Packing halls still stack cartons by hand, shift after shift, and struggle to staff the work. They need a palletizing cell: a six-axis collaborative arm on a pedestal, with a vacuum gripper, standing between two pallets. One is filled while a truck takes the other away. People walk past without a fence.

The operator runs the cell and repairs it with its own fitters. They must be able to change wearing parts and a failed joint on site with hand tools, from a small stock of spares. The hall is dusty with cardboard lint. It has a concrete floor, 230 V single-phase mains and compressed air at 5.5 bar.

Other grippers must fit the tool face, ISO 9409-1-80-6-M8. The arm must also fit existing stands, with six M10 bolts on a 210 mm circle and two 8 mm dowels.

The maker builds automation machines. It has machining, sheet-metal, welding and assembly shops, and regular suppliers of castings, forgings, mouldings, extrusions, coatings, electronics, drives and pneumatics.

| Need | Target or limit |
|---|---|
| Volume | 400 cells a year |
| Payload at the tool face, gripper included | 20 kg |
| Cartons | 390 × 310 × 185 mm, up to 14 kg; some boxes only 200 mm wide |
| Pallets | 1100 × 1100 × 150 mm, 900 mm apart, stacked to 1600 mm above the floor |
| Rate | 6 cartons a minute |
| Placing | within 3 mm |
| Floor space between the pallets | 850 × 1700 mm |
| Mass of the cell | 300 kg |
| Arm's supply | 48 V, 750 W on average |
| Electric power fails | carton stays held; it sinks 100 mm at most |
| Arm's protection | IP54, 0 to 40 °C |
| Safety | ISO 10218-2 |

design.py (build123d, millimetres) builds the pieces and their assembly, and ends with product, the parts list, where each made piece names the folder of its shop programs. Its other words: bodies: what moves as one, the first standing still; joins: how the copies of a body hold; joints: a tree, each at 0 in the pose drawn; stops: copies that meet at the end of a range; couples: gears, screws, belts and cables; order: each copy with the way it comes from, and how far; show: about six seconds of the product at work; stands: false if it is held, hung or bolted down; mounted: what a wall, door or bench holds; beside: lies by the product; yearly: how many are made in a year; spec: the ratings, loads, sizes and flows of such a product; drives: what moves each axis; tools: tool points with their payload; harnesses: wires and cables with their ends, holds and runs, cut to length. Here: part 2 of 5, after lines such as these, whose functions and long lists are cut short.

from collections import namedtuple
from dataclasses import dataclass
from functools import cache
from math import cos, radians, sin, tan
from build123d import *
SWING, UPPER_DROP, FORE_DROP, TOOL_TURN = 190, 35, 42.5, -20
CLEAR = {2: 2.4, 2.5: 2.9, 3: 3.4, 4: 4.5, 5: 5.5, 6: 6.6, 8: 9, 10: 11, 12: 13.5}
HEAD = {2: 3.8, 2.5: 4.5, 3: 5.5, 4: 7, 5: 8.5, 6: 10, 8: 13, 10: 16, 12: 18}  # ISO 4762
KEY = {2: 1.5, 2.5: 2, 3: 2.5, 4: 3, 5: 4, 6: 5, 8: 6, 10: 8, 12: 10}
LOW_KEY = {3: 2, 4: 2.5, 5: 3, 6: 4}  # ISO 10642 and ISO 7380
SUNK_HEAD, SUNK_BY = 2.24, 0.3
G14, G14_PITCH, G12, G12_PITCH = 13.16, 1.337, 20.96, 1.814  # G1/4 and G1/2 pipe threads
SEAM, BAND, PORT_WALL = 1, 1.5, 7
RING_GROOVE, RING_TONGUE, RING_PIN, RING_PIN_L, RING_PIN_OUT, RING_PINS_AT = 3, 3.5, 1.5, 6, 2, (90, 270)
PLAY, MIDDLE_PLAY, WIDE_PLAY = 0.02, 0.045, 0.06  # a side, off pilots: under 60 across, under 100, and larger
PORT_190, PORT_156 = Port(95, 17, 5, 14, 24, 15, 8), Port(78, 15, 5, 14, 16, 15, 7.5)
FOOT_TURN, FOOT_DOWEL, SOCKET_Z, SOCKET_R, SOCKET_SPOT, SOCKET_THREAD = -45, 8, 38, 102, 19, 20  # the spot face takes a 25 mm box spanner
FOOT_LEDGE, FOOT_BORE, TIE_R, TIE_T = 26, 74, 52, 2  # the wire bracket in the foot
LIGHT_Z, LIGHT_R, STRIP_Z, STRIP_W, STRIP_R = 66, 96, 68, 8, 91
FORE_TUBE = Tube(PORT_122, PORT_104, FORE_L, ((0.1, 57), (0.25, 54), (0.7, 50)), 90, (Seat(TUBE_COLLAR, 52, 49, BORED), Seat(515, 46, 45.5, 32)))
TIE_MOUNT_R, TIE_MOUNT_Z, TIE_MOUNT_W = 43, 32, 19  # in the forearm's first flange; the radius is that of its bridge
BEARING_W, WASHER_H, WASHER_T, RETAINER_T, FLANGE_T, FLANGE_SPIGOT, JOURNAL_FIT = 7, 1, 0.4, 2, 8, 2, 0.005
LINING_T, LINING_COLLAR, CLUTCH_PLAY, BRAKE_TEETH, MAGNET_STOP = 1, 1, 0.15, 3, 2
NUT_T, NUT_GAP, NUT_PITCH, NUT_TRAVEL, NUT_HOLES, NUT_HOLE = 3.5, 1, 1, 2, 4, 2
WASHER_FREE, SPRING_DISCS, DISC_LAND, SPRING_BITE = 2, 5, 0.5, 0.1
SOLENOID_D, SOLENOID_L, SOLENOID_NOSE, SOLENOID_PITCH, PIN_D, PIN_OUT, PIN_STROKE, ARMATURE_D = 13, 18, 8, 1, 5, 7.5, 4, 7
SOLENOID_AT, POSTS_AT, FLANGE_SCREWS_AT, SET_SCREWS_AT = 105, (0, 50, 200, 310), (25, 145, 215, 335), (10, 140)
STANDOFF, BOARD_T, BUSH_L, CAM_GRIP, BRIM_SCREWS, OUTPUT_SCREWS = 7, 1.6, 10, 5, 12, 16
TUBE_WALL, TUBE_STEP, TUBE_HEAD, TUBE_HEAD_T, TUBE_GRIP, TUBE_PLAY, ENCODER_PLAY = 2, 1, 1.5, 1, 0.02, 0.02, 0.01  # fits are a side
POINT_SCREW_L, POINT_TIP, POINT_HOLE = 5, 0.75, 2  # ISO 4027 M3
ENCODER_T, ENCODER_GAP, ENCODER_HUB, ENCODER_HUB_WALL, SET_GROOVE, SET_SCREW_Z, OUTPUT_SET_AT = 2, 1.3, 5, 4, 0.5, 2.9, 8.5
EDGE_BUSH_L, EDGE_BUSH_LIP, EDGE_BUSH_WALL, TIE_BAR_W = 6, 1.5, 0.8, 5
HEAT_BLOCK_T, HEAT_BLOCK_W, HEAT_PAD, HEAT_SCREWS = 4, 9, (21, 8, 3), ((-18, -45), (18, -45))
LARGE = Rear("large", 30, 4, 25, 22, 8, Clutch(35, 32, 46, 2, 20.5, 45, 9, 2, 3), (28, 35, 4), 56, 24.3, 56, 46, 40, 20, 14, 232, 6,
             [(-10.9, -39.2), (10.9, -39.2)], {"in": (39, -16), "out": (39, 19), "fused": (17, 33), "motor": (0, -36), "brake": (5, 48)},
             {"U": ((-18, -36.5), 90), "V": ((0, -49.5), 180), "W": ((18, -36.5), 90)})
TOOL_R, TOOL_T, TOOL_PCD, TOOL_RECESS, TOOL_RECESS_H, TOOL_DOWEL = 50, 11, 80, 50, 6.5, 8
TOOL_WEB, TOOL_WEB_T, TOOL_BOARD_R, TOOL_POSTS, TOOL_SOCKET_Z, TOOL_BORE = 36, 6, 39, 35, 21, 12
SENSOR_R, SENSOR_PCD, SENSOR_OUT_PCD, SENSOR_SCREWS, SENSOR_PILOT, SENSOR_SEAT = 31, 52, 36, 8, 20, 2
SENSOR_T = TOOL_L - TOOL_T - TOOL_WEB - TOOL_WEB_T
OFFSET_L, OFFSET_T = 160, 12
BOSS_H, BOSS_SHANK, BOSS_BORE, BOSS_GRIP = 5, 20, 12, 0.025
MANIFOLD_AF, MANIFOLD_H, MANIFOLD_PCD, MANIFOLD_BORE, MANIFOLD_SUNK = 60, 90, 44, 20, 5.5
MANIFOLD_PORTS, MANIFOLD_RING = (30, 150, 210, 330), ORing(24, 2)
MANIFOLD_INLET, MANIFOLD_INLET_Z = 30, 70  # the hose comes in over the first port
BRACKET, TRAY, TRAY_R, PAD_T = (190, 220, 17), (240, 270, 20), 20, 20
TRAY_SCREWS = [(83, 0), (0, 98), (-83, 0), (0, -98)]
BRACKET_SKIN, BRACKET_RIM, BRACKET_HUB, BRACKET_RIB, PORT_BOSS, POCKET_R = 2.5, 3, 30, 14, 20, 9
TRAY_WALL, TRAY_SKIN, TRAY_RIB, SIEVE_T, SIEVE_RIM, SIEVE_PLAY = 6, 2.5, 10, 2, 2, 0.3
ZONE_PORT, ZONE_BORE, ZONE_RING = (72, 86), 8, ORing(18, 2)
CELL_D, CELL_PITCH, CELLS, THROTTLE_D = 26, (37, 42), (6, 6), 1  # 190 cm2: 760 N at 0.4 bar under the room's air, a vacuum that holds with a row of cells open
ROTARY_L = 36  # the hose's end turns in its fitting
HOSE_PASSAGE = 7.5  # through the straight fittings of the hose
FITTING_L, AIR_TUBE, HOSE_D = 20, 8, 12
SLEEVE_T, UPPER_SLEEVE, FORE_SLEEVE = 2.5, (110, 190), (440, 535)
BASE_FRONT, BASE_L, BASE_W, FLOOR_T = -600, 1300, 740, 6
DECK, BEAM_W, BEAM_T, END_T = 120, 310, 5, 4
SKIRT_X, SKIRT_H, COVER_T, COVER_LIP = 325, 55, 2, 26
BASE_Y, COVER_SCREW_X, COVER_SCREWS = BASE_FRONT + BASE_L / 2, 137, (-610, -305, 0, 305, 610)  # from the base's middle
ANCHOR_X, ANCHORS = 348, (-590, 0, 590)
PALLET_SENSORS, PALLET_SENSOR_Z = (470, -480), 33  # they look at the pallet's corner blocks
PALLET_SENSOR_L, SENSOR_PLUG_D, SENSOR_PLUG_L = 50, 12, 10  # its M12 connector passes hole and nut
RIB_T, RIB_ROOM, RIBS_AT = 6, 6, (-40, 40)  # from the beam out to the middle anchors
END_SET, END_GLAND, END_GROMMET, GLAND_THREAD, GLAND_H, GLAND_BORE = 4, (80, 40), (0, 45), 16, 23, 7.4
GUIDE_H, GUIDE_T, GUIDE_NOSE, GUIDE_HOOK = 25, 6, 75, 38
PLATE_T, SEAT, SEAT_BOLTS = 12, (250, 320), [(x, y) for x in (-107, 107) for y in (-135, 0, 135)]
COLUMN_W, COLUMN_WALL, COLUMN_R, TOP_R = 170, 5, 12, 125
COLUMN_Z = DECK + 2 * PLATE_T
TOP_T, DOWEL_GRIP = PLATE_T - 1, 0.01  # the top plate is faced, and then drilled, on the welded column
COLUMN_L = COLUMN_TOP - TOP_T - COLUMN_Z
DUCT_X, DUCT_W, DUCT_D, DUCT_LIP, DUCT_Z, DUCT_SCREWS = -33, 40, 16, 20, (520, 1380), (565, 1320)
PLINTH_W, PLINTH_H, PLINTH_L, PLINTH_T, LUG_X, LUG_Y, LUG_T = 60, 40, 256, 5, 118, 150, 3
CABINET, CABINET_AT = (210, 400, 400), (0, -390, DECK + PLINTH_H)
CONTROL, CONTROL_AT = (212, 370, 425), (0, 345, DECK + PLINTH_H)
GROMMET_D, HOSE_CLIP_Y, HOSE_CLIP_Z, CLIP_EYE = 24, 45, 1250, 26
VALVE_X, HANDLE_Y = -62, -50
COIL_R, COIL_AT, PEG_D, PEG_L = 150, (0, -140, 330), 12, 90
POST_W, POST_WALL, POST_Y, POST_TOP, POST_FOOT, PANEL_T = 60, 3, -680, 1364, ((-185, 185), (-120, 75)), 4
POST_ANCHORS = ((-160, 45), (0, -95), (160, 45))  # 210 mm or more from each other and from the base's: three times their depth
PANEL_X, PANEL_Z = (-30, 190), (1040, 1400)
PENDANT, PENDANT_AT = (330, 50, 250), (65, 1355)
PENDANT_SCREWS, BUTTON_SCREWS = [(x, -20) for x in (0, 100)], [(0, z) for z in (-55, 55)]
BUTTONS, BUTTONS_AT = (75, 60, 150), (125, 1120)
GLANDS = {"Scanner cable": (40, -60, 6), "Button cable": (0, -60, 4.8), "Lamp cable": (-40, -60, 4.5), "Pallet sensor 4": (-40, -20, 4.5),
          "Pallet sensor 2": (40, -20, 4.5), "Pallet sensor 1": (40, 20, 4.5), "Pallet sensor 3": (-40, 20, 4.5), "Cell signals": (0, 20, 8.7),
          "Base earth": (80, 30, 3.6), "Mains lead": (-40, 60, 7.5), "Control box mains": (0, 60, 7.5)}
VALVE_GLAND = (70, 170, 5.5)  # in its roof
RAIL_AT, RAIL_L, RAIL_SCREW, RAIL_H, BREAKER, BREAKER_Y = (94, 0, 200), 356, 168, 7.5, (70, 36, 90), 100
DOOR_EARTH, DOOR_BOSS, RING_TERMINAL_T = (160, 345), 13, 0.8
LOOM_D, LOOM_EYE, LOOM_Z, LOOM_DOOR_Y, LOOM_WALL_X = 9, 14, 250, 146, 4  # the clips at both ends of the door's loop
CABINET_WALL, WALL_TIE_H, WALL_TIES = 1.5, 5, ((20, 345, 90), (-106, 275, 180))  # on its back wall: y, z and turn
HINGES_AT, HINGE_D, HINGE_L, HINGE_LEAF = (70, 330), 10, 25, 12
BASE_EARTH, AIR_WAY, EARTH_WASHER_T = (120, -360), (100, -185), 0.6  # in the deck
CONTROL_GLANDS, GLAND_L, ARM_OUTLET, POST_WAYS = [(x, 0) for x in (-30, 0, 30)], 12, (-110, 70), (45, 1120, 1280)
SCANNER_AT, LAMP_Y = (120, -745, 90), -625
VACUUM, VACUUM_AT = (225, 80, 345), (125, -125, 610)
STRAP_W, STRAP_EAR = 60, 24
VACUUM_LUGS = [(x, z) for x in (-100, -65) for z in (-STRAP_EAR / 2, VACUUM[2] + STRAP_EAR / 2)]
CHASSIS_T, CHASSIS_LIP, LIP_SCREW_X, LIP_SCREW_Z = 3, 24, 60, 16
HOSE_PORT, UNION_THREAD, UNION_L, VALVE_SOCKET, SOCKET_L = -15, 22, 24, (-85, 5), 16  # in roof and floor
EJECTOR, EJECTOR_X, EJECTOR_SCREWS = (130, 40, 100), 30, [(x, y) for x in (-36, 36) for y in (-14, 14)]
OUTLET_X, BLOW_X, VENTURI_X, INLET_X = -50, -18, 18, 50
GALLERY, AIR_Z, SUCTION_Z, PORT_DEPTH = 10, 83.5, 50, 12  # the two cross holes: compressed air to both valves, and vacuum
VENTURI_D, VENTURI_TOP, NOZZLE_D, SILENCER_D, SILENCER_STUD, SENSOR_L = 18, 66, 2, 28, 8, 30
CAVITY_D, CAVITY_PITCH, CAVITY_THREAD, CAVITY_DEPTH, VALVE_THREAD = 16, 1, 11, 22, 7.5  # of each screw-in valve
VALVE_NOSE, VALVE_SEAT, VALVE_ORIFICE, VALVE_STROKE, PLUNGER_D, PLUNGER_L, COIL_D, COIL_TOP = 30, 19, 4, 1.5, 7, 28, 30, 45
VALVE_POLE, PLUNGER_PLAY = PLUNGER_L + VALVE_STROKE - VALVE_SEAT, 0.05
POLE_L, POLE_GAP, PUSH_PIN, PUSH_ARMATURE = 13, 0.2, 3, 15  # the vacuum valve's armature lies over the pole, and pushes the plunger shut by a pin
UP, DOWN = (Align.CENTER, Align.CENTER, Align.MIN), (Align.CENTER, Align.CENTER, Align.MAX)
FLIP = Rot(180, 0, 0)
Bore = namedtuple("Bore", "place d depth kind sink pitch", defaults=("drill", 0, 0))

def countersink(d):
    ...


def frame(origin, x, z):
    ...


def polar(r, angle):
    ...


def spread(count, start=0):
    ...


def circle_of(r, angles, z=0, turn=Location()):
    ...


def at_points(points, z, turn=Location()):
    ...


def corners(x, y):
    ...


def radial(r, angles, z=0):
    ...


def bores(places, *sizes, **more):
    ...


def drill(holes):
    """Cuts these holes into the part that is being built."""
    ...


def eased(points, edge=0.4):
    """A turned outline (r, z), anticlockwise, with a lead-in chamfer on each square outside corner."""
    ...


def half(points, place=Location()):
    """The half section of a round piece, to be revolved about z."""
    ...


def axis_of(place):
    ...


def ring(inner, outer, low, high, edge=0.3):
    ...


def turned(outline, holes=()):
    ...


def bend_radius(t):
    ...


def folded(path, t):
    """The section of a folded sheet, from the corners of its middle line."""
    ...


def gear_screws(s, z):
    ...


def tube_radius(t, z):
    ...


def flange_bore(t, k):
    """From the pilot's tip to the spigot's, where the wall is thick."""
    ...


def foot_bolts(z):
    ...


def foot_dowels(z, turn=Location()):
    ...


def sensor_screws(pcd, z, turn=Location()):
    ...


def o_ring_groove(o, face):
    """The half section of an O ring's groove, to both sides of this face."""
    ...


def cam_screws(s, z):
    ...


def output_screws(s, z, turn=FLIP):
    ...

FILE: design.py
def make_preload_ring(rear):  # keyed to the shaft's flats
    c = rear.clutch
    with BuildPart() as plate:
        with BuildSketch():
            Circle(c.face / 2)
        extrude(amount=c.t)
        with BuildSketch():
            Circle(c.step / 2 + CLUTCH_PLAY)
            Rectangle(c.face, c.flats + 2 * CLUTCH_PLAY, mode=Mode.INTERSECT)
        extrude(amount=c.t, mode=Mode.SUBTRACT)
    return plate.part


def brake_nut_outline(rear, core=0):
    return [(rear.clutch.step / 2 - core, 0), (rear.clutch.face / 2, 0), (rear.clutch.face / 2, NUT_T - 0.3), (rear.clutch.face / 2 - 0.3, NUT_T), (rear.clutch.step / 2 - core, NUT_T)]


def brake_nut_holes(rear):  # for a pin spanner
    return bores(circle_of((rear.clutch.step + rear.clutch.face) / 4, spread(NUT_HOLES, 45), NUT_T), NUT_HOLE, NUT_T)


def make_brake_nut(rear):  # sets the slip torque; thread locker keeps it, and the keyed ring under it passes it no torque
    return turned(brake_nut_outline(rear), brake_nut_holes(rear))


def lining_outline(rear):  # the toothed ring turns on its collar
    c = rear.clutch
    bore, collar, top = c.step / 2 + 0.1, c.step / 2 + LINING_COLLAR, LINING_T + c.t / 2 - 0.3
    return [(bore, 0), (c.face / 2, 0), (c.face / 2, LINING_T), (collar, LINING_T), (collar, top), (bore, top)]


def make_lining(rear):
    return turned(lining_outline(rear))


def heat_block_holes():
    return bores(at_points(HEAT_SCREWS, HEAT_BLOCK_T), CLEAR[3], HEAT_BLOCK_T, sink=countersink(3))


def make_heat_block():  # leads the half bridges' heat into the rear flange; the motor socket's pins hang in its gap
    (x, y), bottom = LARGE.legs["W"][0], LARGE.legs["V"][0][1]
    top, half_w = y + HEAT_PAD[0] / 2, HEAT_BLOCK_W / 2
    with BuildPart() as block:
        with BuildSketch() as outline:
            with Locations((0, top)):
                Rectangle(2 * (x + half_w + 1), top - bottom + half_w, align=(Align.CENTER, Align.MAX))
                Rectangle(2 * (x - half_w), top - bottom - half_w, align=(Align.CENTER, Align.MAX), mode=Mode.SUBTRACT)
            Circle(LARGE.board, mode=Mode.INTERSECT)
            fillet(outline.vertices(), 1)
        extrude(amount=HEAT_BLOCK_T)
        drill(heat_block_holes())
    return block.part


def make_tie_bar(rear):  # the wires are tied along it before they go down the tube
    with BuildPart() as bar:
        with BuildSketch():
            with Locations(((rear.posts + rear.tie - TIE_BAR_W / 2) / 2, 0)):
                SlotCenterToCenter(rear.posts - rear.tie + TIE_BAR_W / 2, TIE_BAR_W)
            with Locations((rear.posts, 0)):
                Circle(3.7)
                Circle(CLEAR[3] / 2, mode=Mode.SUBTRACT)
        extrude(amount=TIE_T)
    return bar.part


def make_drive_board(rear):
    with BuildPart() as board:
        with BuildSketch():
            Circle(rear.board)
            Circle(rear.tube / 2 + 1.5, mode=Mode.SUBTRACT)
            with Locations(Rot(0, 0, SOLENOID_AT) * Pos(rear.clutch.pin + 20, 0)):
                SlotCenterToCenter(40, SOLENOID_D + 2, mode=Mode.SUBTRACT)
            with Locations(Rot(0, 0, rear.leads_at) * Pos(rear.board, 0)):
                RectangleRounded(15, rear.slot + 2, 2, mode=Mode.SUBTRACT)
            with Locations(*circle_of(rear.posts, POSTS_AT)):
                Circle(1.6, mode=Mode.SUBTRACT)
        extrude(amount=BOARD_T)
        drill([Bore(Pos(*p, BOARD_T), 3, BOARD_T) for p in rear.pegs])  # the motor socket's pegs
    return board.part


def make_tool_board():
    with BuildPart() as board:
        with BuildSketch():
            Circle(TOOL_BOARD_R)
            Circle(TOOL_BORE / 2, mode=Mode.SUBTRACT)
            with PolarLocations(TOOL_POSTS, 3, 60):
                Circle(1.6, mode=Mode.SUBTRACT)
        extrude(amount=BOARD_T)
    return board.part


# ================================================================ bought pieces of the joints
def make_flexspline(s):
    g = s.gear
    cup, brim = g.teeth_d / 2, s.seat - g.brim
    outline = [(cup - 0.8, s.front + 0.8), (cup, s.front + 0.8), (cup, brim), (g.d / 2 - PLAY, brim), (g.d / 2 - PLAY, s.seat),
               (g.race_d / 2, s.seat), (g.race_d / 2, brim + 0.8), (cup - 0.8, brim + 0.8)]
    return turned(outline, bores(gear_screws(s, brim), CLEAR[g.screw], g.brim))


def roller_race(s, side):
    """The crossed rollers' vee: the inner ring (side -1) is drawn with its rollers, the outer ring with its groove."""
    r, middle, deep = s.gear.race_d / 2 + 0.15 * side, s.race + s.gear.race_w / 2 - 1, s.gear.race_w / 8
    return [(r - deep / 2, middle - deep), (r + deep / 2, middle), (r - deep / 2, middle + deep)]


def make_output_bearing_outer(s):
    g, vee = s.gear, roller_race(s, 1)
    outline = [(vee[0][0], s.race), (g.d / 2 - PLAY, s.race), (g.d / 2 - PLAY, s.race + g.race_w), (vee[0][0], s.race + g.race_w), *vee[::-1]]
    return turned(eased(outline), bores(gear_screws(s, s.race), CLEAR[g.screw], g.race_w))


def output_bearing_threads(s):
    return bores(output_screws(s, s.race - 1), s.gear.out_screw, 2.5 * s.gear.out_screw + 0.5, "tap")


def make_output_bearing_inner(s):
    g, vee, top = s.gear, roller_race(s, -1), s.race + s.gear.race_w - 1.5
    outline = [(g.teeth_d / 2 + 1.5, s.race - 1), (vee[0][0], s.race - 1), *vee, (vee[0][0], top), (g.teeth_d / 2 + 1.5, top)]
    return turned(outline, output_bearing_threads(s))


def make_circular_spline(s):
    g = s.gear
    return turned(ring(g.teeth_d / 2 + 0.2, g.spline_d / 2, s.front, s.race - 1, 0.4), bores(output_screws(s, s.front), CLEAR[g.out_screw], g.spline_w))


def make_wave_generator(s):
    bore, r, low = s.rear.journal / 2 + PLAY, s.gear.teeth_d / 2 - 1, s.front + 0.8
    outline = [(bore, s.front), (bore + 2, s.front), (bore + 2, low), (0.8 * r, low), (0.8 * r, low + 1.5), (0.93 * r, low + 1.5), (0.93 * r, low),
               (r, low), (r, s.race), (bore + 0.5, s.race), (bore, s.race - 0.5)]
    return turned(outline, bores(cam_screws(s, s.front), CLEAR[s.cam_screw], s.race - s.front)
                  + bores(cam_screws(s, s.front), HEAD[s.cam_screw] + 0.5, s.race - s.front - CAM_GRIP))


def stator_slots(m):
    with BuildSketch() as slots:
        with PolarLocations((m.gap_d + m.d) / 4 - 0.6, 18):
            Rectangle((m.d - m.gap_d) / 2 - m.rim - 3.4, 0.085 * m.gap_d)
    return slots.sketch


def make_stator(s):
    m = s.motor
    with BuildPart() as stack:
        revolve(half(ring(m.gap_d / 2, m.d / 2, s.stack, s.stack + m.stack)), Axis.Z)
        extrude(Pos(0, 0, s.stack) * stator_slots(m), m.stack, mode=Mode.SUBTRACT)
    return stack.part


def make_windings(s):
    m, top = s.motor, s.stack + s.motor.stack
    with BuildPart() as windings:
        for low in (s.stack - m.heads, top):
            revolve(half(ring(m.gap_d / 2 + 1.3, m.d / 2 - m.rim, low, low + m.heads, 1)), Axis.Z)
        extrude(Pos(0, 0, s.stack) * stator_slots(m), m.stack)
        with BuildSketch(Plane.XZ.rotated((0, 0, s.rear.leads_at))):  # the leads, sleeved side by side
            inner, outer, low, high = m.d / 2 - m.rim - 2, s.can - 2.5, s.leads + 0.5, s.flange + FLANGE_T
            Polygon((inner, low), (outer, low), (outer, high), (outer - s.rear.leads_t, high), (outer - s.rear.leads_t, low + 2.4), (inner, low + 2.4), align=None)
        extrude(amount=s.rear.slot / 2 - 1.5, both=True)
    return windings.part


def make_magnet_ring(s):
    m = s.motor
    with BuildPart() as rotor:
        revolve(half(ring(m.bore / 2, m.gap_d / 2 - 0.6, s.stack - 1, s.stack + m.stack + 1, 0.4)), Axis.Z)
        with Locations((0, 0, s.stack - 1)), PolarLocations(m.gap_d / 2 - 0.6, 20):
            Box(3, 0.5, m.stack + 2, align=UP, mode=Mode.SUBTRACT)
    return rotor.part


def make_shaft_seal(s):
    r, outer, w = s.seal[0] / 2, s.seal[1] / 2, s.seal[2]
    return turned([(outer - 2, 0), (outer, 0), (outer, w - 0.6), (outer - 0.6, w), (r + 1.5, w), (r, 2), (r + 1.5, 0.5), (r + 2.8, 1), (r + 2.8, w - 2), (outer - 2, w - 2)])


def make_nose_seal(rear):  # its lip looks toward +z, at the grease
    r, outer, w = rear.nose_seal[0] / 2, rear.nose_seal[1] / 2, rear.nose_seal[2]
    return turned([(r + 0.6, 0), (outer - 0.4, 0), (outer, 0.4), (outer, w), (outer - 1, w), (outer - 1, 1), (r + 1.2, 1), (r + 0.7, w - 0.3), (r, w - 0.7)])


def ball_track(r):
    return [(r, BEARING_W / 2 - 1.4), (r - 0.7, BEARING_W / 2 - 0.6), (r - 0.7, BEARING_W / 2 + 0.6), (r, BEARING_W / 2 + 1.4)]


def make_bearing_inner(rear):
    r = rear.journal / 2
    return turned(eased([(r, 0), (r + 1.9, 0), *ball_track(r + 1.9), (r + 1.9, BEARING_W), (r, BEARING_W)], 0.3))


def make_bearing_outer(rear):  # with its balls and shields
    r = rear.journal / 2
    return turned(eased([(r + 1.95, 0.4), (r + 4.2, 0.4), (r + 4.2, 0), (r + 6, 0), (r + 6, BEARING_W), (r + 4.2, BEARING_W), (r + 4.2, BEARING_W - 0.4),
                         (r + 1.95, BEARING_W - 0.4), *ball_track(r + 1.95)[::-1]], 0.3))


def make_wave_washer(rear):  # at its working height; its crests are drawn into what they press
    swing, angles = (WASHER_H + SPRING_BITE - WASHER_T) / 2, spread(8 * rear.waves)
    rims = [Edge.make_spline([Vector(*polar(r, a), swing * (1 - cos(radians(rear.waves * a)))) for a in angles], periodic=True)
            for r in (rear.journal / 2 + 3.2, rear.journal / 2 + 5.6)]
    with BuildPart() as washer:
        add(Solid.extrude(Face.make_surface_from_curves(*rims), (0, 0, WASHER_T)))
    return washer.part


def make_brake_spring(s):  # disc springs, face to face, at their working height and drawn into the ring that they press
    c, t = s.rear.clutch, s.spring.t
    inner, outer, pitch = c.step / 2 + 0.25, c.face / 2 - 0.5, (s.spring.height + SPRING_BITE) / SPRING_DISCS
    with BuildPart() as stack:
        for i in range(SPRING_DISCS):
            foot, crest, land = (inner, outer, DISC_LAND) if i % 2 == 0 else (outer, inner, -DISC_LAND)
            low, high = i * pitch, (i + 1) * pitch
            revolve(half([(foot, low), (foot + land, low), (crest, high - t), (crest, high), (crest - land, high), (foot, low + t)]), Axis.Z)
    return stack.part


def make_tube_bush(rear):  # greased when it is fitted
    return turned(ring(rear.tube / 2, rear.bore / 2, 0, BUSH_L))


def make_edge_bush(rear):  # lines a mouth of the wire tube
    seat, lip = rear.tube / 2 - TUBE_WALL + 0.04, rear.tube / 2 - TUBE_STEP - 0.25
    bore = seat - EDGE_BUSH_WALL
    with BuildPart() as bush:
        revolve(half([(seat - 0.5, -EDGE_BUSH_L), (seat - 0.2, -EDGE_BUSH_L), (seat, 0.5 - EDGE_BUSH_L), (seat, 0), (lip, 0), (lip, EDGE_BUSH_LIP), (bore, EDGE_BUSH_LIP), (bore, 2 - EDGE_BUSH_L)]), Axis.Z)
        fillet(bush.edges().group_by(Axis.Z)[-1].sort_by(SortBy.RADIUS)[0], 1.3)
    return bush.part


# Each encoder ring has two tracks of poles 1.3 to 1.5 wide on a steel back. Their field dies within the board's thickness, so each chip sees its own ring only.
MOTOR_ENCODER_H = FLANGE_T + STANDOFF - ENCODER_GAP - BEARING_W


def motor_encoder_threads(rear):
    return bores(radial(rear.journal / 2 + ENCODER_HUB_WALL, SET_SCREWS_AT, SET_SCREW_Z), 3, ENCODER_HUB_WALL + 0.5, "tap")


def make_motor_encoder(rear):  # its hub backs the bearing's inner ring; with two set screws out, it comes off and frees the rear flange
    bore, hub, top = rear.journal / 2 + 0.04, rear.journal / 2 + ENCODER_HUB_WALL, MOTOR_ENCODER_H
    return turned(eased([(bore, 0), (hub, 0), (hub, top - ENCODER_T), (rear.code / 2, top - ENCODER_T), (rear.code / 2, top), (bore, top)], 0.3), motor_encoder_threads(rear))


def encoder_screw(rear, out):  # a key reaches it through the port, between pillar and socket
    return radial(rear.tube / 2 - TUBE_STEP + out, [OUTPUT_SET_AT], ENCODER_T + ENCODER_HUB / 2)[0]


def encoder_thread(rear):
    return Bore(encoder_screw(rear, TUBE_STEP + ENCODER_HUB_WALL), 3, TUBE_STEP + ENCODER_HUB_WALL + 0.5, "tap")


def make_output_encoder(rear):  # on the wire tube's shoulder it stands 0.4 over its chip
    bore, r, hub, top = rear.tube / 2 - TUBE_STEP, rear.code / 2, rear.tube / 2 + ENCODER_HUB_WALL, ENCODER_T + ENCODER_HUB
    return turned(eased([(bore, 0), (r, 0), (r, ENCODER_T), (hub, ENCODER_T), (hub, top), (bore, top)], 0.3), [encoder_thread(rear)])


def make_tie_mount():  # its foam tape follows the flange's bore
    outward = (Align.MIN, Align.CENTER, Align.CENTER)
    with BuildPart() as mount:
        with Locations((TIE_MOUNT_R, 0, TIE_MOUNT_Z)):
            Box(3, 5, 10, align=outward)
            with Locations((1.5, 0)):
                Box(1.5, 5, 5, align=outward, mode=Mode.SUBTRACT)
            with Locations((3, 0)):
                Box(5, TIE_MOUNT_W, TIE_MOUNT_W, align=outward)
        Cylinder(*flange_bore(FORE_TUBE, 0)[0], align=UP, mode=Mode.INTERSECT)
    return mount.part


def make_thermal_pad():
    with BuildPart() as pad:
        Box(*HEAT_PAD, align=UP)
    return pad.part


def make_solenoid():
    bore, nose, r, core = PIN_D / 2 + 0.05, SOLENOID_NOSE / 2, SOLENOID_D / 2, ARMATURE_D / 2 + 0.05
    return turned([(bore, -FLANGE_T), (nose, -FLANGE_T), (nose, 0), (r, 0), (r, SOLENOID_L), (0, SOLENOID_L), (0, 10 + PIN_STROKE), (core, 10 + PIN_STROKE), (core, 2), (bore, 2)])


def make_brake_pin():  # drawn in, clear of the teeth
    tip, core = -FLANGE_T - PIN_OUT, ARMATURE_D / 2
    return turned([(0, tip), (PIN_D / 2 - 0.3, tip), (PIN_D / 2, tip + 0.3), (PIN_D / 2, 2 + PIN_STROKE), (core, 2 + PIN_STROKE), (core, 10 + PIN_STROKE), (0, 10 + PIN_STROKE)])


def sensor_threads():
    return bores(sensor_screws(SENSOR_PCD, SENSOR_T) + sensor_screws(SENSOR_OUT_PCD, 0, FLIP), 4, 8, "tap")


def make_force_sensor():
    pilot, deep = SENSOR_PILOT / 2, SENSOR_SEAT + 0.5
    return turned([(0, deep), (pilot, deep), (pilot, 0), (22, 0), (22, 0.5), (SENSOR_R, 0.5), (SENSOR_R, SENSOR_T), (22, SENSOR_T), (22, SENSOR_T - 0.5), (0, SENSOR_T - 0.5)], sensor_threads())


def make_led_strip():
    return turned(ring(STRIP_R + 0.05, PORT_190.r - BAND - 0.3, STRIP_Z + 0.5, STRIP_Z + STRIP_W - 0.5, 0))


# ================================================================ standard parts
def hexagon(across, z=0):
    with BuildSketch(Plane.XY.offset(z)) as flats:
        RegularPolygon(across / 2, 6, major_radius=False)
    return flats.sketch


def make_screw(name):
    standard, size = name.split()
    d, length = (float(v) for v in size[1:].split("x"))
    shank = [(0, -length), (0.38 * d, -length), (d / 2, 0.12 * d - length)]
    if standard == "ISO4762":
        head, top, key = [(d / 2, 0), (HEAD[d] / 2, 0), (HEAD[d] / 2, 0.9 * d), (HEAD[d] / 2 - 0.1 * d, d)], d, KEY[d]
    elif standard == "ISO4026":
        head, top, key = [(d / 2, 0)], 0, d / 2
    elif standard == "ISO7380":
        r = min(0.95 * d, 5.25)
        head, top, key = [(d / 2, 0), (r, 0), (r, 0.08 * d), (0.85 * r, 0.3 * d), (0.48 * r, 0.55 * d)], 0.55 * d, LOW_KEY[d]
    else:
        head, top, key = [(d / 2, (1 - SUNK_HEAD) * d / 2), (SUNK_HEAD * d / 2, 0)], 0, LOW_KEY[d]
    with BuildPart() as screw:
        revolve(half([*shank, *head, (0, top)]), Axis.Z)
        extrude(hexagon(key, top), -0.42 * d, mode=Mode.SUBTRACT)
    return screw.part


def make_point_screw():
    with BuildPart() as screw:
        revolve(half([(0, -POINT_SCREW_L), (POINT_TIP / 2, -POINT_SCREW_L), (1.5, 1.5 - POINT_TIP / 2 - POINT_SCREW_L), (1.5, 0), (0, 0)]), Axis.Z)
        extrude(hexagon(1.5), -2, mode=Mode.SUBTRACT)
    return screw.part


def make_spring_pin():
    with BuildPart() as pin:
        revolve(half(ring(0.3 * RING_PIN, RING_PIN / 2, 0, RING_PIN_L, 0.1)), Axis.Z)
        Box(RING_PIN, 0.2, RING_PIN_L, align=(Align.MIN, Align.CENTER, Align.MIN), mode=Mode.SUBTRACT)
    return pin.part


def with_hexagon(outline, across, low, high, bore=0):
    """A turned part with spanner flats."""
    with BuildPart() as part:
        revolve(half(outline), Axis.Z)
        extrude(hexagon(across, low), high - low)
        if bore:
            Hole(bore / 2)
    return part.part


def pillar_bore(height):
    return min(8, height - 1.5)


def make_standoff(height):
    with BuildPart() as standoff:
        extrude(hexagon(5.5), height)
        Cylinder(1.5, 6, align=DOWN)
        drill([Bore(Pos(0, 0, height), 3, pillar_bore(height))])
    return standoff.part


def make_dowel():
    return turned(ring(0, 4, 0, 20, 0.8))


def make_anchor(plate):  # ends at the floor
    return with_hexagon([(0, -plate), (6.35, -plate), (6.35, 0), (13, 0), (13, 1.5), (9, 3), (6.35, 3), (6.35, 19), (5.5, 20), (0, 20)], 19, 1, 13)


def make_arm_socket():
    return with_hexagon([(0, -14), (SOCKET_THREAD / 2, -14), (SOCKET_THREAD / 2, 0), (11.5, 0), (11.5, 18), (0, 18)], 25, 0, 4)


def make_arm_plug():  # angled; its cable leaves toward +x
    with BuildPart() as plug:
        revolve(half(eased([(11.5, 6), (14, 6), (14, 24), (12, 24), (12, 50), (0, 50), (0, 18), (11.5, 18)], 1)), Axis.Z)
        with Locations(Location((0, 0, 38), (0, 90, 0))):
            Cylinder(10.5, 42, align=UP)
    return plug.part


def make_tool_socket():
    return with_hexagon([(0, -9), (4, -9), (4, 8), (2.8, 8), (2.8, 4), (0, 4)], 10, 0, 2.5)


def make_fitting():
    return with_hexagon([(0, -7), (G14 / 2, -7), (G14 / 2, 0), (7.5, 0), (7.5, FITTING_L - 2.5), (6, FITTING_L - 2.5), (7, FITTING_L), (0, FITTING_L)], 16, 0, 5.5, 5.6)


def make_push_elbow(e):  # the tube goes in from +x
    r, top = e.body / 2, e.height + e.body / 2
    with BuildPart() as elbow:
        revolve(half([(0, -7), (G14 / 2, -7), (G14 / 2, 0), (7.2, 0), (7.2, 6), (r, 6), (r, top - 2), (r - 2, top), (0, top)]), Axis.Z)
        extrude(hexagon(16), 5.5)
        with Locations(Location((0, 0, e.height), (0, 90, 0))):
            Cylinder(r - 0.5, e.reach, align=UP)
            Cylinder(e.bore / 2 - 0.2, e.reach, align=UP, mode=Mode.SUBTRACT)
        drill([Bore(Pos(0, 0, -7) * FLIP, e.bore, e.height + e.bore / 2 + 7.2)])
    return elbow.part


def make_rotary_fitting():
    sleeve = [(7, 7), (10.5, 7), (10.5, ROTARY_L - 3), (8, ROTARY_L - 3), (9.5, ROTARY_L), (0, ROTARY_L)]
    return with_hexagon([(0, -7), (G14 / 2, -7), (G14 / 2, 0), (7, 0), *sleeve], 22, 0, 6, HOSE_PASSAGE)


def make_nut(d, across, height):
    with BuildPart() as nut:
        extrude(hexagon(across), height)
        Hole(d / 2)
    return nut.part


def make_grommet(wall):
    r = GROMMET_D / 2
    return turned([(r - 2, -wall - 1.5), (r + 0.8, -wall), (r, -wall), (r, 0), (r + 3, 0), (r + 2, 2), (r - 1, 2), (r - 2, 1)])


def make_gland():  # drawn tight on its cable
    return with_hexagon([(0, -10), (GLAND_THREAD / 2, -10), (GLAND_THREAD / 2, 0), (10.5, 0), (10.5, 4), (8, 4), (8, 8), (9.3, 8), (9.3, 18), (6, GLAND_H), (0, GLAND_H)], 19, 8, 16, GLAND_BORE)


def make_earth_washer():  # its teeth bite into metal that was masked from the coat
    with BuildPart() as washer:
        with BuildSketch():
            Circle(5)
            Circle(2.65, mode=Mode.SUBTRACT)
            with PolarLocations(5, 12):
                Rectangle(2.4, 0.5, mode=Mode.SUBTRACT)
        extrude(amount=EARTH_WASHER_T)
    return washer.part


def make_clip(d, eye):  # its screw at the origin; the hose or loom runs along y
    with BuildPart() as clip:
        with BuildSketch(Plane.XZ):
            with Locations((eye / 2 - 4, LUG_T / 2)):
                Rectangle(eye + 8, LUG_T)
            with Locations((eye, d / 2 + LUG_T)):
                Circle(d / 2 + LUG_T - 0.5)
                Circle(d / 2, mode=Mode.SUBTRACT)
        extrude(amount=8, both=True)
        drill([Bore(Pos(0, 0, LUG_T), CLEAR[5], LUG_T)])
    return clip.part


def make_o_ring(o):
    with BuildPart() as seal:
        Torus((o.bore + o.cord) / 2, o.cord / 2)
    return seal.part


# ================================================================ gripper
def manifold_screws(z, turn=Location()):
    return circle_of(MANIFOLD_PCD / 2, spread(4), z, turn)


def offset_plate_holes():  # ISO 9409-1-80-6-M8 at the origin
    far = Pos(OFFSET_L, 0) * Rot(0, 0, -TOOL_TURN)
    return (bores(circle_of(TOOL_PCD / 2, spread(6, 30), OFFSET_T), CLEAR[8], OFFSET_T) + bores(circle_of(TOOL_PCD / 2, [180], OFFSET_T), TOOL_DOWEL, OFFSET_T, "ream")
            + bores([far * p for p in manifold_screws(OFFSET_T)], CLEAR[5], OFFSET_T) + [Bore(Pos(0, 0, OFFSET_T), BOSS_SHANK, OFFSET_T, "ream")])


def centring_boss_outline():  # enters the 50 H7 recess of ISO 9409-1-80-6-M8
    shank, pilot = BOSS_SHANK / 2 + BOSS_GRIP, TOOL_RECESS / 2 - PLAY
    return eased([(BOSS_BORE / 2, 1 - OFFSET_T), (shank, 1 - OFFSET_T), (shank, 0), (pilot, 0), (pilot, BOSS_H), (BOSS_BORE / 2, BOSS_H)])


def make_centring_boss():
    return turned(centring_boss_outline())


def make_offset_plate():
    with BuildPart() as plate:
        with BuildSketch():
            with Locations((OFFSET_L / 2 - 5, 0)):
                SlotCenterToCenter(OFFSET_L - 10, 2 * TOOL_R + 4)
            with Locations((OFFSET_L / 2 + 5, 0)):
                SlotOverall(64, 44, mode=Mode.SUBTRACT)
        extrude(amount=OFFSET_T)
        drill(offset_plate_holes())
    return plate.part


def manifold_inlet():
    return radial(MANIFOLD_AF / 2, [MANIFOLD_INLET], MANIFOLD_INLET_Z)[0]


def manifold_holes():
    ports = [*radial(MANIFOLD_AF / 2, MANIFOLD_PORTS, MANIFOLD_H / 2), manifold_inlet()]
    return ([Bore(FLIP, MANIFOLD_BORE, MANIFOLD_H - 14)] + bores(manifold_screws(0, FLIP) + manifold_screws(MANIFOLD_H), 5, 12, "tap")
            + bores(ports, G14, 9.5, "tap", pitch=G14_PITCH) + bores(ports, 8, MANIFOLD_AF / 2 - 7))


def o_ring_seat():
    return Bore(FLIP, 28, 1.6)


def make_manifold():
    with BuildPart() as manifold:
        extrude(hexagon(MANIFOLD_AF), MANIFOLD_H)
        drill([*manifold_holes(), o_ring_seat()])
    return manifold.part


def zone_ports(z, turn=Location()):
    return at_points(corners(*ZONE_PORT), z, turn)


def tray_bracket_holes():
    return (bores(manifold_screws(0, FLIP) + at_points(TRAY_SCREWS, 0, FLIP), CLEAR[5], BRACKET[2]) + bores(manifold_screws(0, FLIP), HEAD[5] + 1.5, MANIFOLD_SUNK)
            + bores(zone_ports(0, FLIP), G14, BRACKET[2], "tap", pitch=G14_PITCH))


def bracket_outline(inset=0):
    with BuildSketch() as outline:
        RectangleRounded(BRACKET[0] - 2 * inset, BRACKET[1] - 2 * inset, TRAY_R - inset)
    return outline.sketch


def quadrants(points):
    return [[(u * x, v * y) for x, y in points][::u * v] for u, v in corners(1, 1)]


def bracket_pockets():
    """The corners of the four pockets under the bracket, between its ribs, its hub and the ports."""
    rib, x, y, port = BRACKET_RIB / 2, BRACKET[0] / 2 - BRACKET_RIM, BRACKET[1] / 2 - BRACKET_RIM, sum(ZONE_PORT) - PORT_BOSS
    return quadrants([(rib, BRACKET_HUB), (BRACKET_HUB, rib), (x, rib), (x, port - x), (port - y, y), (rib, y)])


def tray_chambers():
    rib, x, y = TRAY_RIB / 2, TRAY[0] / 2 - TRAY_WALL, TRAY[1] / 2 - TRAY_WALL
    return quadrants([(rib, rib), (x, rib), (x, y), (rib, y)])


def rounded(points, r):
    with BuildSketch() as pocket:
        Polygon(*points, align=None)
        fillet(pocket.vertices(), r)
    return pocket.sketch

def make_tray_bracket():
    with BuildPart() as bracket:
        extrude(bracket_outline(), BRACKET[2])
        for points in bracket_pockets():
            extrude(rounded(points, POCKET_R), BRACKET[2] - BRACKET_SKIN, mode=Mode.SUBTRACT)
        for port in zone_ports(0):
            revolve(port * o_ring_groove(ZONE_RING, 0), axis_of(port), mode=Mode.SUBTRACT)
        drill(tray_bracket_holes())
    return bracket.part


def tray_holes():
    return bores(at_points(TRAY_SCREWS, TRAY[2]), 5, 12, "tap") + bores(zone_ports(TRAY[2]), ZONE_BORE, TRAY_SKIN)


def tray_outline(inset=0):
    with BuildSketch() as outline:
        RectangleRounded(TRAY[0] - 2 * inset, TRAY[1] - 2 * inset, TRAY_R - inset)
    return outline.sketch


def make_suction_tray():
    with BuildPart() as tray:
        extrude(tray_outline(), TRAY[2])
        extrude(tray_outline(SIEVE_RIM), SIEVE_T, mode=Mode.SUBTRACT)
        for points in tray_chambers():
            extrude(rounded(points, TRAY_R - TRAY_WALL), TRAY[2] - TRAY_SKIN, mode=Mode.SUBTRACT)
        drill(tray_holes())
    return tray.part


def perforated(inset, t, d):
    with BuildPart() as sheet:
        extrude(tray_outline(inset), t)
        with GridLocations(*CELL_PITCH, *CELLS):
            Hole(d / 2)
    return sheet.part


def throttles():
    return bores([p * Pos(0, 0, SIEVE_T) for p in GridLocations(*CELL_PITCH, *CELLS)], THROTTLE_D, SIEVE_T)


def make_sieve_plate():
    return perforated(SIEVE_RIM + SIEVE_PLAY, SIEVE_T, THROTTLE_D)


def make_foam_pad():
    return perforated(0, PAD_T, CELL_D)


def hose_lane(t, span):
    """How far from a tube's axis the hose lies under its sleeve."""
    return max(tube_radius(t, z) for z in span) + HOSE_D / 2 + SLEEVE_T + 1.5


def make_sleeve(t, span):  # hook-and-loop band with a tunnel for the hose on its +x side
    radii, lane = [tube_radius(t, z) for z in span], hose_lane(t, span)
    with BuildPart() as sleeve:
        with BuildSketch(Plane.XY.offset(span[0])):
            Circle(max(radii) + SLEEVE_T)
            with Locations((lane - 8, 0)):
                SlotCenterToCenter(16, HOSE_D + 2 * SLEEVE_T)
            with Locations((lane, 0)):
                Circle(HOSE_D / 2, mode=Mode.SUBTRACT)
        extrude(amount=span[1] - span[0])
        revolve(half([(0, span[0]), (radii[0], span[0]), (radii[1], span[1]), (0, span[1])]), Axis.Z, mode=Mode.SUBTRACT)
    return sleeve.part


# ================================================================ pedestal
def make_floor_plate():
    with BuildPart() as plate:
        with BuildSketch():
            RectangleRounded(BASE_W, BASE_L, 4)
            with Locations(*corners(240, 310)):
                RectangleRounded(120, 500, 20, mode=Mode.SUBTRACT)
            with Locations(*[(x, y) for x in (-ANCHOR_X, ANCHOR_X) for y in ANCHORS]):
                Circle(7, mode=Mode.SUBTRACT)
        extrude(amount=FLOOR_T)
    return plate.part


Fold = namedtuple("Fold", "path t length holes")  # the section lies in x and y, and runs both ways along z


def from_above(x, y, z):
    return frame((x, y, z), (1, 0, 0), (0, 1, 0))


def from_side(x, y, z):
    return frame((x, y, z), (0, 1, 0), (x, 0, 0))


def on_deck(x, y):
    return from_above(x, DECK, BASE_Y - y)


def beam_fold():
    x, top = (BEAM_W - BEAM_T) / 2, DECK - BEAM_T / 2
    ways = [Bore(on_deck(0, y), d, BEAM_T) for y, d in ((0, 130), (CABINET_AT[1], 170), (CONTROL_AT[1], 170))]  # cable ways
    holes = (ways + bores([on_deck(*p) for p in SEAT_BOLTS], 16, BEAM_T)
             + bores([from_side(side * BEAM_W / 2, PALLET_SENSOR_Z, BASE_Y - y) for side in (-1, 1) for y in PALLET_SENSORS] + [on_deck(*AIR_WAY)], GROMMET_D, BEAM_T)
             + bores([from_above(side * COVER_SCREW_X, DECK, z) for side in (-1, 1) for z in COVER_SCREWS] + [on_deck(*BASE_EARTH)], 5, BEAM_T, "tap"))
    return Fold([(-x, FLOOR_T), (-x, top), (x, top), (x, FLOOR_T)], BEAM_T, BASE_L - 2 * END_T - 8, holes)


def sensor_seats(side):
    return [from_side(SKIRT_X + COVER_T / 2, PALLET_SENSOR_Z, side * (BASE_Y - y)) for y in PALLET_SENSORS]


def side_cover_fold(side):
    top = DECK + COVER_T / 2
    holes = (bores([from_above(COVER_SCREW_X, DECK + COVER_T, z) for z in COVER_SCREWS], 6, COVER_T)
             + bores(sensor_seats(side), 18.4, COVER_T))
    return Fold([(BEAM_W / 2 - COVER_LIP, top), (BEAM_W / 2 + 4, top), (SKIRT_X, SKIRT_H), (SKIRT_X, FLOOR_T + 0.5)], COVER_T, BASE_L, holes)


def guide_fold():
    x, nose = (BASE_W + GUIDE_T) / 2, -BASE_L / 2 - GUIDE_NOSE
    return Fold([(x, BASE_L / 2), (x, nose), (x - GUIDE_HOOK, nose)], GUIDE_T, GUIDE_H, [])


def plinth_fold():
    x, top = (PLINTH_W - PLINTH_T) / 2, PLINTH_H - PLINTH_T / 2
    return Fold([(-x, 0), (-x, top), (x, top), (x, 0)], PLINTH_T, PLINTH_L, bores([from_above(0, PLINTH_H, z) for z in (-LUG_X, LUG_X)], 5, PLINTH_T, "tap"))


def duct_screws():
    return [(DUCT_X + side * (DUCT_W / 2 + 12), z) for side in (-1, 1) for z in DUCT_SCREWS]


def column_cover_fold():
    x, low, middle = DUCT_W / 2, -COVER_T / 2, sum(DUCT_Z) / 2
    holes = bores([from_above(u - DUCT_X, 0, z - middle) for u, z in duct_screws()], 6, COVER_T)
    return Fold([(-x - DUCT_LIP, low), (-x, low), (-x, low - DUCT_D), (x, low - DUCT_D), (x, low), (x + DUCT_LIP, low)], COVER_T, DUCT_Z[1] - DUCT_Z[0], holes)


def make_folded(fold):
    with BuildPart() as sheet:
        extrude(folded(fold.path, fold.t), fold.length / 2, both=True)
        drill(fold.holes)
    return sheet.part


def end_plate_holes():
    return [Bore(Pos(*END_GLAND, END_T), GLAND_THREAD, END_T, "tap", pitch=1.5), Bore(Pos(*END_GROMMET, END_T), GROMMET_D, END_T)]


def make_end_plate():
    side = [(SKIRT_X - 2, FLOOR_T), (SKIRT_X - 2, SKIRT_H - 2), (BEAM_W / 2 + 3, DECK - 0.6)]
    with BuildPart() as plate:
        with BuildSketch():
            Polygon(*side, *[(-x, y) for x, y in side[::-1]], align=None)
        extrude(amount=END_T)
        drill(end_plate_holes())
    return plate.part


def make_base_rib():
    with BuildPart() as rib:
        with BuildSketch():
            Polygon((BEAM_W / 2, FLOOR_T + 8), (BEAM_W / 2 + 8, FLOOR_T), (SKIRT_X - RIB_ROOM, FLOOR_T), (SKIRT_X - RIB_ROOM, SKIRT_H - RIB_ROOM), (BEAM_W / 2, DECK - 2 * RIB_ROOM), align=None)
        extrude(amount=RIB_T)
    return rib.part


def seat_holes(tapped):
    return bores(at_points(SEAT_BOLTS, PLATE_T), *((12, PLATE_T, "tap") if tapped else (CLEAR[12], PLATE_T)))


def make_column_plate(tapped):
    with BuildPart() as plate:
        with BuildSketch():
            RectangleRounded(*SEAT, 12)
            Circle(60, mode=Mode.SUBTRACT)
        extrude(amount=PLATE_T)
        drill(seat_holes(tapped))
    return plate.part


def on_column(x, z, off=0):
    return frame((x, -COLUMN_W / 2 - off, z), (1, 0, 0), (0, -1, 0))


def vacuum_screws(off=0):
    return [on_column(VACUUM_AT[0] + x, VACUUM_AT[2] + z, off) for x, z in VACUUM_LUGS]


def peg_place():
    return on_column(0, COIL_AT[2] + COIL_R - 3 * AIR_TUBE - PEG_D / 2)


def hose_clip_place():
    return from_side(COLUMN_W / 2, HOSE_CLIP_Y - CLIP_EYE, HOSE_CLIP_Z)


def column_holes():
    return bores([on_column(*p) for p in duct_screws()] + vacuum_screws() + [hose_clip_place()], 5, COLUMN_WALL, "tap")


def square_tube(width, wall, r, low, high, holes=()):
    with BuildPart() as tube:
        with BuildSketch(Plane.XY.offset(low)):
            RectangleRounded(width, width, r)
            RectangleRounded(width - 2 * wall, width - 2 * wall, r - wall, mode=Mode.SUBTRACT)
        extrude(amount=high - low)
        drill(holes)
    return tube.part


def make_column():
    return square_tube(COLUMN_W, COLUMN_WALL, COLUMN_R, COLUMN_Z, COLUMN_Z + COLUMN_L, column_holes())


def top_plate_holes():
    return bores(foot_bolts(TOP_T), 10, TOP_T, "tap") + bores(foot_dowels(TOP_T), FOOT_DOWEL - DOWEL_GRIP, TOP_T, "ream")


def make_top_plate():
    with BuildPart() as plate:
        with BuildSketch():
            Circle(TOP_R)
            Circle(40, mode=Mode.SUBTRACT)
        extrude(amount=TOP_T)
        drill(top_plate_holes())
    return plate.part


def make_peg():
    return turned(ring(0, PEG_D / 2, 0, PEG_L, 0))


def post_holes():  # the leads of lamp and buttons run down inside
    return bores([from_above(0, POST_W / 2, z) for z in POST_WAYS], GROMMET_D, POST_WALL)


def make_post():
    return square_tube(POST_W, POST_WALL, 2 * POST_WALL, PLATE_T, POST_TOP, post_holes())


Plate = namedtuple("Plate", "x y t holes")


def post_foot_plate():
    return Plate(*POST_FOOT, PLATE_T, bores(at_points(POST_ANCHORS, PLATE_T), 14, PLATE_T))


def lamp_plate():
    return Plate((-35, 35), (-POST_W / 2, LAMP_Y - POST_Y + 30), PLATE_T, [Bore(Pos(0, LAMP_Y - POST_Y, PLATE_T), 12, PLATE_T, "tap")])


def scanner_screws(z):
    return at_points([(-42, 42), (42, -42)], z)


def scanner_shelf_plate():
    return Plate((POST_W / 2 - SCANNER_AT[0], 55), (-55, POST_Y + 20 - SCANNER_AT[1]), FLOOR_T, bores(scanner_screws(FLOOR_T), 5, FLOOR_T, "tap"))


def panel_screws():
    return [(at[0] + x, at[1] + y) for at, screws in ((PENDANT_AT, PENDANT_SCREWS), (BUTTONS_AT, BUTTON_SCREWS)) for x, y in screws]


def pendant_panel_plate():
    return Plate(PANEL_X, PANEL_Z, PANEL_T, bores(at_points(panel_screws(), PANEL_T), CLEAR[5], PANEL_T) + [Bore(Pos(*BUTTONS_AT, PANEL_T), 16, PANEL_T)])


def make_plate(p):
    with BuildPart() as plate:
        with BuildSketch():
            with Locations((sum(p.x) / 2, sum(p.y) / 2)):
                RectangleRounded(p.x[1] - p.x[0], p.y[1] - p.y[0], 6)
        extrude(amount=p.t)
        drill(p.holes)
    return plate.part


# ================================================================ vacuum unit
CHASSIS = frame((0, 0, 0), (0, 1, 0), (1, 0, 0))  # floor, back and roof in one fold, which runs along the unit's x
VACUUM_COVER, EJECTOR_AT = Pos(0, 0, VACUUM[2] / 2), Pos(EJECTOR_X, 0, CHASSIS_T)


def seen_from(base, places):
    return [base.inverse() * p for p in places]


def lip_screws(sunk=0):
    return [frame((x, sunk - VACUUM[1] / 2, z), (1, 0, 0), (0, -1, 0)) for x in (-LIP_SCREW_X, LIP_SCREW_X) for z in (LIP_SCREW_Z, VACUUM[2] - LIP_SCREW_Z)]


def vacuum_chassis_fold():
    (w, d, h), t = VACUUM, CHASSIS_T
    front, back = COVER_T + (t - d) / 2, (d - t) / 2 - LUG_T
    floor = [((EJECTOR_X + INLET_X, 0), 22), ((EJECTOR_X + VENTURI_X, 0), SILENCER_D + 2), (VALVE_SOCKET, GLAND_THREAD + 0.4), *[((EJECTOR_X + x, y), CLEAR[5]) for x, y in EJECTOR_SCREWS]]
    holes = [Bore(CHASSIS.inverse() * Pos(*at, z), size, t) for z, row in ((t, floor), (h, [((HOSE_PORT, 0), UNION_THREAD + 0.4)])) for at, size in row]
    path = [(front, CHASSIS_LIP), (front, t / 2), (back, t / 2), (back, h - t / 2), (front, h - t / 2), (front, h - CHASSIS_LIP)]
    return Fold(path, t, w - 2 * (COVER_T + bend_radius(COVER_T)), holes + bores(seen_from(CHASSIS, lip_screws(COVER_T)), 4, t, "tap"))


def vacuum_cover_fold():
    x, front, back = (VACUUM[0] - COVER_T) / 2, (COVER_T - VACUUM[1]) / 2, VACUUM[1] / 2 - LUG_T - 0.5
    holes = bores(seen_from(VACUUM_COVER, lip_screws()), 5, COVER_T) + bores(seen_from(Pos(VACUUM_AT) * VACUUM_COVER, air_set_places()), CLEAR[5], COVER_T)
    return Fold([(-x, back), (-x, front), (x, front), (x, back)], COVER_T, VACUUM[2], holes)


def vacuum_strap_plate():
    return Plate((-VACUUM[0] / 2, STRAP_W - VACUUM[0] / 2), (-STRAP_EAR, VACUUM[2] + STRAP_EAR), LUG_T, bores(at_points(VACUUM_LUGS, LUG_T), 6, LUG_T))


def block_top(*stations):
    return [Pos(x, 0, EJECTOR[2]) for x in stations]


def block_underside(*stations):
    return [Pos(x, 0) * FLIP for x in stations]


def block_ends():
    """The mouths of the two cross holes: a plug shuts that of the compressed air, and the sensor that of the vacuum."""
    return radial(EJECTOR[0] / 2, [0], AIR_Z) + radial(EJECTOR[0] / 2, [180], SUCTION_Z)


def ejector_holes():
    """Sets of like holes: from the top, from below and from the ends."""
    valves, drop = block_top(BLOW_X, VENTURI_X), EJECTOR[2] - SUCTION_Z + 1
    top = [bores(valves, CAVITY_D - CAVITY_PITCH, CAVITY_DEPTH), bores(valves, CAVITY_D, CAVITY_THREAD, "tap", pitch=CAVITY_PITCH), bores(valves, GALLERY, drop, "ream"),
           bores(block_top(OUTLET_X), G14, PORT_DEPTH, "tap", pitch=G14_PITCH), bores(block_top(OUTLET_X), GALLERY, drop)]
    below = [bores(block_underside(VENTURI_X), G12, PORT_DEPTH + 2, "tap", pitch=G12_PITCH), bores(block_underside(VENTURI_X), VENTURI_D, VENTURI_TOP, "ream"),
             bores(block_underside(INLET_X), G14, PORT_DEPTH, "tap", pitch=G14_PITCH), bores(block_underside(INLET_X), GALLERY, AIR_Z + 1), bores(at_points(EJECTOR_SCREWS, 0, FLIP), 5, 13, "tap")]
    ends = [bores(block_ends(), G14, PORT_DEPTH, "tap", pitch=G14_PITCH), bores(block_ends(), GALLERY - 1, EJECTOR[0] / 2 + VENTURI_X)]
    return top, below, ends


def make_ejector_block():
    top, below, ends = ejector_holes()
    with BuildPart() as block:
        Box(*EJECTOR, align=UP)
        for holes in top + below + ends:
            drill(holes)
        before_reaming = bores(block_underside(VENTURI_X), VENTURI_D - 0.5, VENTURI_TOP + 0.5)
        drill(before_reaming)
        for h in top[0] + before_reaming:  # the valves' cavities and the venturi's bore end in the drill's point
            with Locations(h.place * Pos(0, 0, -h.depth)):
                Cone(0, h.d / 2, h.d / 2 * tan(radians(20)), align=DOWN, mode=Mode.SUBTRACT)
    return block.part


def make_venturi():  # the jet from the nozzle crosses the suction chamber into the diffuser
    r, z = VENTURI_D / 2 - 0.05, SUCTION_Z
    outside = [(r, SILENCER_STUD), (r, z - 7), (r - 2.5, z - 6), (r - 2.5, z + 6), (r, z + 7), (r, VENTURI_TOP - 1), (r - 0.5, VENTURI_TOP)]
    nozzle = [(3.5, VENTURI_TOP), (NOZZLE_D / 2, z + 8), (NOZZLE_D / 2, z + 6), (0.7 * NOZZLE_D, z + 3), (4.5, z + 3)]
    diffuser = [(4.5, z - 3), (3, z - 3), (NOZZLE_D, z - 6), (NOZZLE_D, z - 18), (4, SILENCER_STUD)]
    return turned([*outside, *nozzle, *diffuser], bores(radial(r, spread(4), z), 5, r - 3))


def make_silencer():  # the air leaves through its porous wall
    r = SILENCER_D / 2
    return with_hexagon([(6, -SILENCER_STUD), (G12 / 2, -SILENCER_STUD), (G12 / 2, 0), (11.5, 0), (11.5, 14), (r, 14), (r, 52), (r - 2, 54), (0, 54), (0, 49), (6, 49)], 24, 0, 13)


def make_solenoid_valve(orifice):  # air comes in at the side and leaves through the nose
    nose, core, r = GALLERY / 2 - PLAY, PLUNGER_D / 2 + PLUNGER_PLAY, COIL_D / 2
    stem = [(nose - 0.5, -VALVE_NOSE), (nose, 0.5 - VALVE_NOSE), (nose, -VALVE_THREAD), (CAVITY_D / 2, -VALVE_THREAD), (CAVITY_D / 2, 10)]
    coil = [(r, 10), (r, COIL_TOP), (7, COIL_TOP), (7, COIL_TOP + 6), (0, COIL_TOP + 6)]
    with BuildPart() as valve:
        revolve(half([(0, -VALVE_NOSE), *stem, *coil]), Axis.Z)
        extrude(hexagon(22), 8)
        revolve(half([(0, -VALVE_NOSE), (orifice / 2, -VALVE_NOSE), (orifice / 2, -VALVE_SEAT), (core, -VALVE_SEAT), (core, VALVE_POLE), (0, VALVE_POLE)]), Axis.Z, mode=Mode.SUBTRACT)
        drill(bores(radial(GALLERY / 2, (0, 180), 2.1 - VALVE_SEAT), VALVE_ORIFICE, 3))
    return valve.part


def make_valve_plunger():
    r, tip = PLUNGER_D / 2, VALVE_ORIFICE / 2 + 0.7
    return turned([(0, 0), (tip, 0), (r, 2), (r, PLUNGER_L), (0, PLUNGER_L)])


def make_vacuum_valve():  # normally open
    body = make_solenoid_valve(VALVE_ORIFICE)
    with BuildPart() as valve:
        add(body)
        with Locations((0, 0, VALVE_POLE + POLE_L)):
            Cylinder(PUSH_PIN / 2 + PLUNGER_PLAY, POLE_L, align=DOWN, mode=Mode.SUBTRACT)
            Cylinder(PLUNGER_D / 2 + PLUNGER_PLAY, PUSH_ARMATURE + VALVE_STROKE + 1, align=UP, mode=Mode.SUBTRACT)
    return valve.part


def make_vacuum_plunger():
    poppet, pin = make_valve_plunger(), VALVE_STROKE + POLE_L + POLE_GAP
    with BuildPart() as plunger:
        add(poppet)
        with Locations((0, 0, PLUNGER_L + pin)):
            Cylinder(PUSH_PIN / 2, pin, align=DOWN)
            Cylinder(PLUNGER_D / 2, PUSH_ARMATURE, align=UP)
    return plunger.part


def make_pressure_sensor():
    return with_hexagon([(0, -2), (1.5, -2), (1.5, -7), (G14 / 2, -7), (G14 / 2, 0), (9, 0), (9, SENSOR_L - 5), (5, SENSOR_L), (0, SENSOR_L)], 19, 0, 8)


def make_blanking_plug():
    return with_hexagon([(0, -7), (G14 / 2, -7), (G14 / 2, 1), (0, 1)], 17, 0, 6)


def make_bulkhead_union():
    r = UNION_THREAD / 2
    return with_hexagon([(0, -UNION_L), (9.5, -UNION_L), (8, 3 - UNION_L), (r, 3 - UNION_L), (r, 0), (10.5, 0), (10.5, FITTING_L - 3), (8, FITTING_L - 3), (9.5, FITTING_L), (0, FITTING_L)], 27, 0, 6, HOSE_PASSAGE)


def make_valve_socket():  # M12 A, IEC 61076-2-101
    return with_hexagon([(0, -10), (GLAND_THREAD / 2, -10), (GLAND_THREAD / 2, 0), (SENSOR_PLUG_D / 2, 0), (SENSOR_PLUG_D / 2, SOCKET_L), (0, SOCKET_L)], 19, 0, 5)


# ================================================================ bought units of the cell
def lugs():
    with BuildSketch() as feet:
        with Locations((0, LUG_Y), (0, -LUG_Y)):
            RectangleRounded(PLINTH_L, 30, 4)
        with Locations(*corners(LUG_X, LUG_Y)):
            Circle(3, mode=Mode.SUBTRACT)
    return feet.sketch


def handle_pegs(z, y=0):
    return at_points([(0, y - 66), (0, y + 66)], z)


def hinge_halves(side):
    """The lower halves of the door's hinges (side 1), which are on the case, or the upper ones (side -1)."""
    w, d, _ = CABINET
    with BuildPart() as halves:
        with Locations(*[(16 - w / 2, (d + HINGE_D + 1) / 2, z - side * HINGE_L / 2) for z in HINGES_AT]):
            Cylinder(HINGE_D / 2, HINGE_L)
            with Locations((side * (HINGE_LEAF + 1) / 2, side - HINGE_D / 2)):
                Box(HINGE_LEAF, HINGE_D - 2, HINGE_L)
    return halves.part


def wall_clip_thread():
    return Bore(frame((LOOM_WALL_X, CABINET[1] / 2 - DOOR_BOSS, LOOM_Z), (-1, 0, 0), (0, -1, 0)), 5, DOOR_BOSS - 2, "tap")


def make_cabinet():
    (w, d, h), hinges = CABINET, hinge_halves(1)
    with BuildPart() as case:
        with Locations((8, 0, 0)):
            Box(w - 16, d, h, align=UP)
        fillet(case.edges().filter_by(Axis.X), 4)
        with Locations((8, 0, CABINET_WALL)):
            Box(w - 16 - 2 * CABINET_WALL, d - 6, h - 5, align=UP, mode=Mode.SUBTRACT)
        with Locations((16 - w / 2, 0, 20)):
            Box(10, d - 40, h - 40, align=UP, mode=Mode.SUBTRACT)
        with Locations((-55, -d / 2, h - 70)):  # vent hood
            Box(36, 12, 110)
        with Locations(*[Pos(x, y) for x, y, _ in GLANDS.values()], Pos(*VALVE_GLAND[:2], h + GLAND_L)):
            Cylinder(9, GLAND_L, align=DOWN)
        for x, y, _ in GLANDS.values():
            extrude(Pos(x, y) * hexagon(19), GLAND_L)
        with Locations(*rail_screws()):
            Cylinder(7, w / 2 - RAIL_AT[0], align=DOWN)
        with Locations(wall_clip_thread().place):
            Cylinder(7, DOOR_BOSS, align=DOWN)
        add(hinges)
        extrude(lugs(), LUG_T)
        drill([Bore(Pos(x, y, GLAND_L), size, 2 * GLAND_L) for x, y, size in GLANDS.values()] + [Bore(Pos(*VALVE_GLAND[:2], h + GLAND_L), VALVE_GLAND[2], GLAND_L + 4)])
        drill(bores(handle_pegs(h, HANDLE_Y), 10, 4) + cabinet_threads())
    return case.part


def rail_screws(off=0):
    return [frame((RAIL_AT[0] - off, y, RAIL_AT[2]), (0, 1, 0), (-1, 0, 0)) for y in (-RAIL_SCREW, RAIL_SCREW)]


def cabinet_threads():
    return [*bores(rail_screws(), 5, 10, "tap"), wall_clip_thread()]


def make_rail():  # EN 60715, 35 x 7.5
    side = [(0, 13.5), (-6.5, 13.5), (-6.5, 17.5), (-7.5, 17.5), (-7.5, 12.5), (-1, 12.5)]
    with BuildPart() as rail:
        with BuildSketch(Plane.XZ), Locations((RAIL_AT[0], RAIL_AT[2])):
            Polygon(*side, *[(x, -z) for x, z in side[::-1]], align=None)
        extrude(amount=RAIL_L / 2, both=True)
        drill(bores(rail_screws(1), CLEAR[5], 1))
    return rail.part
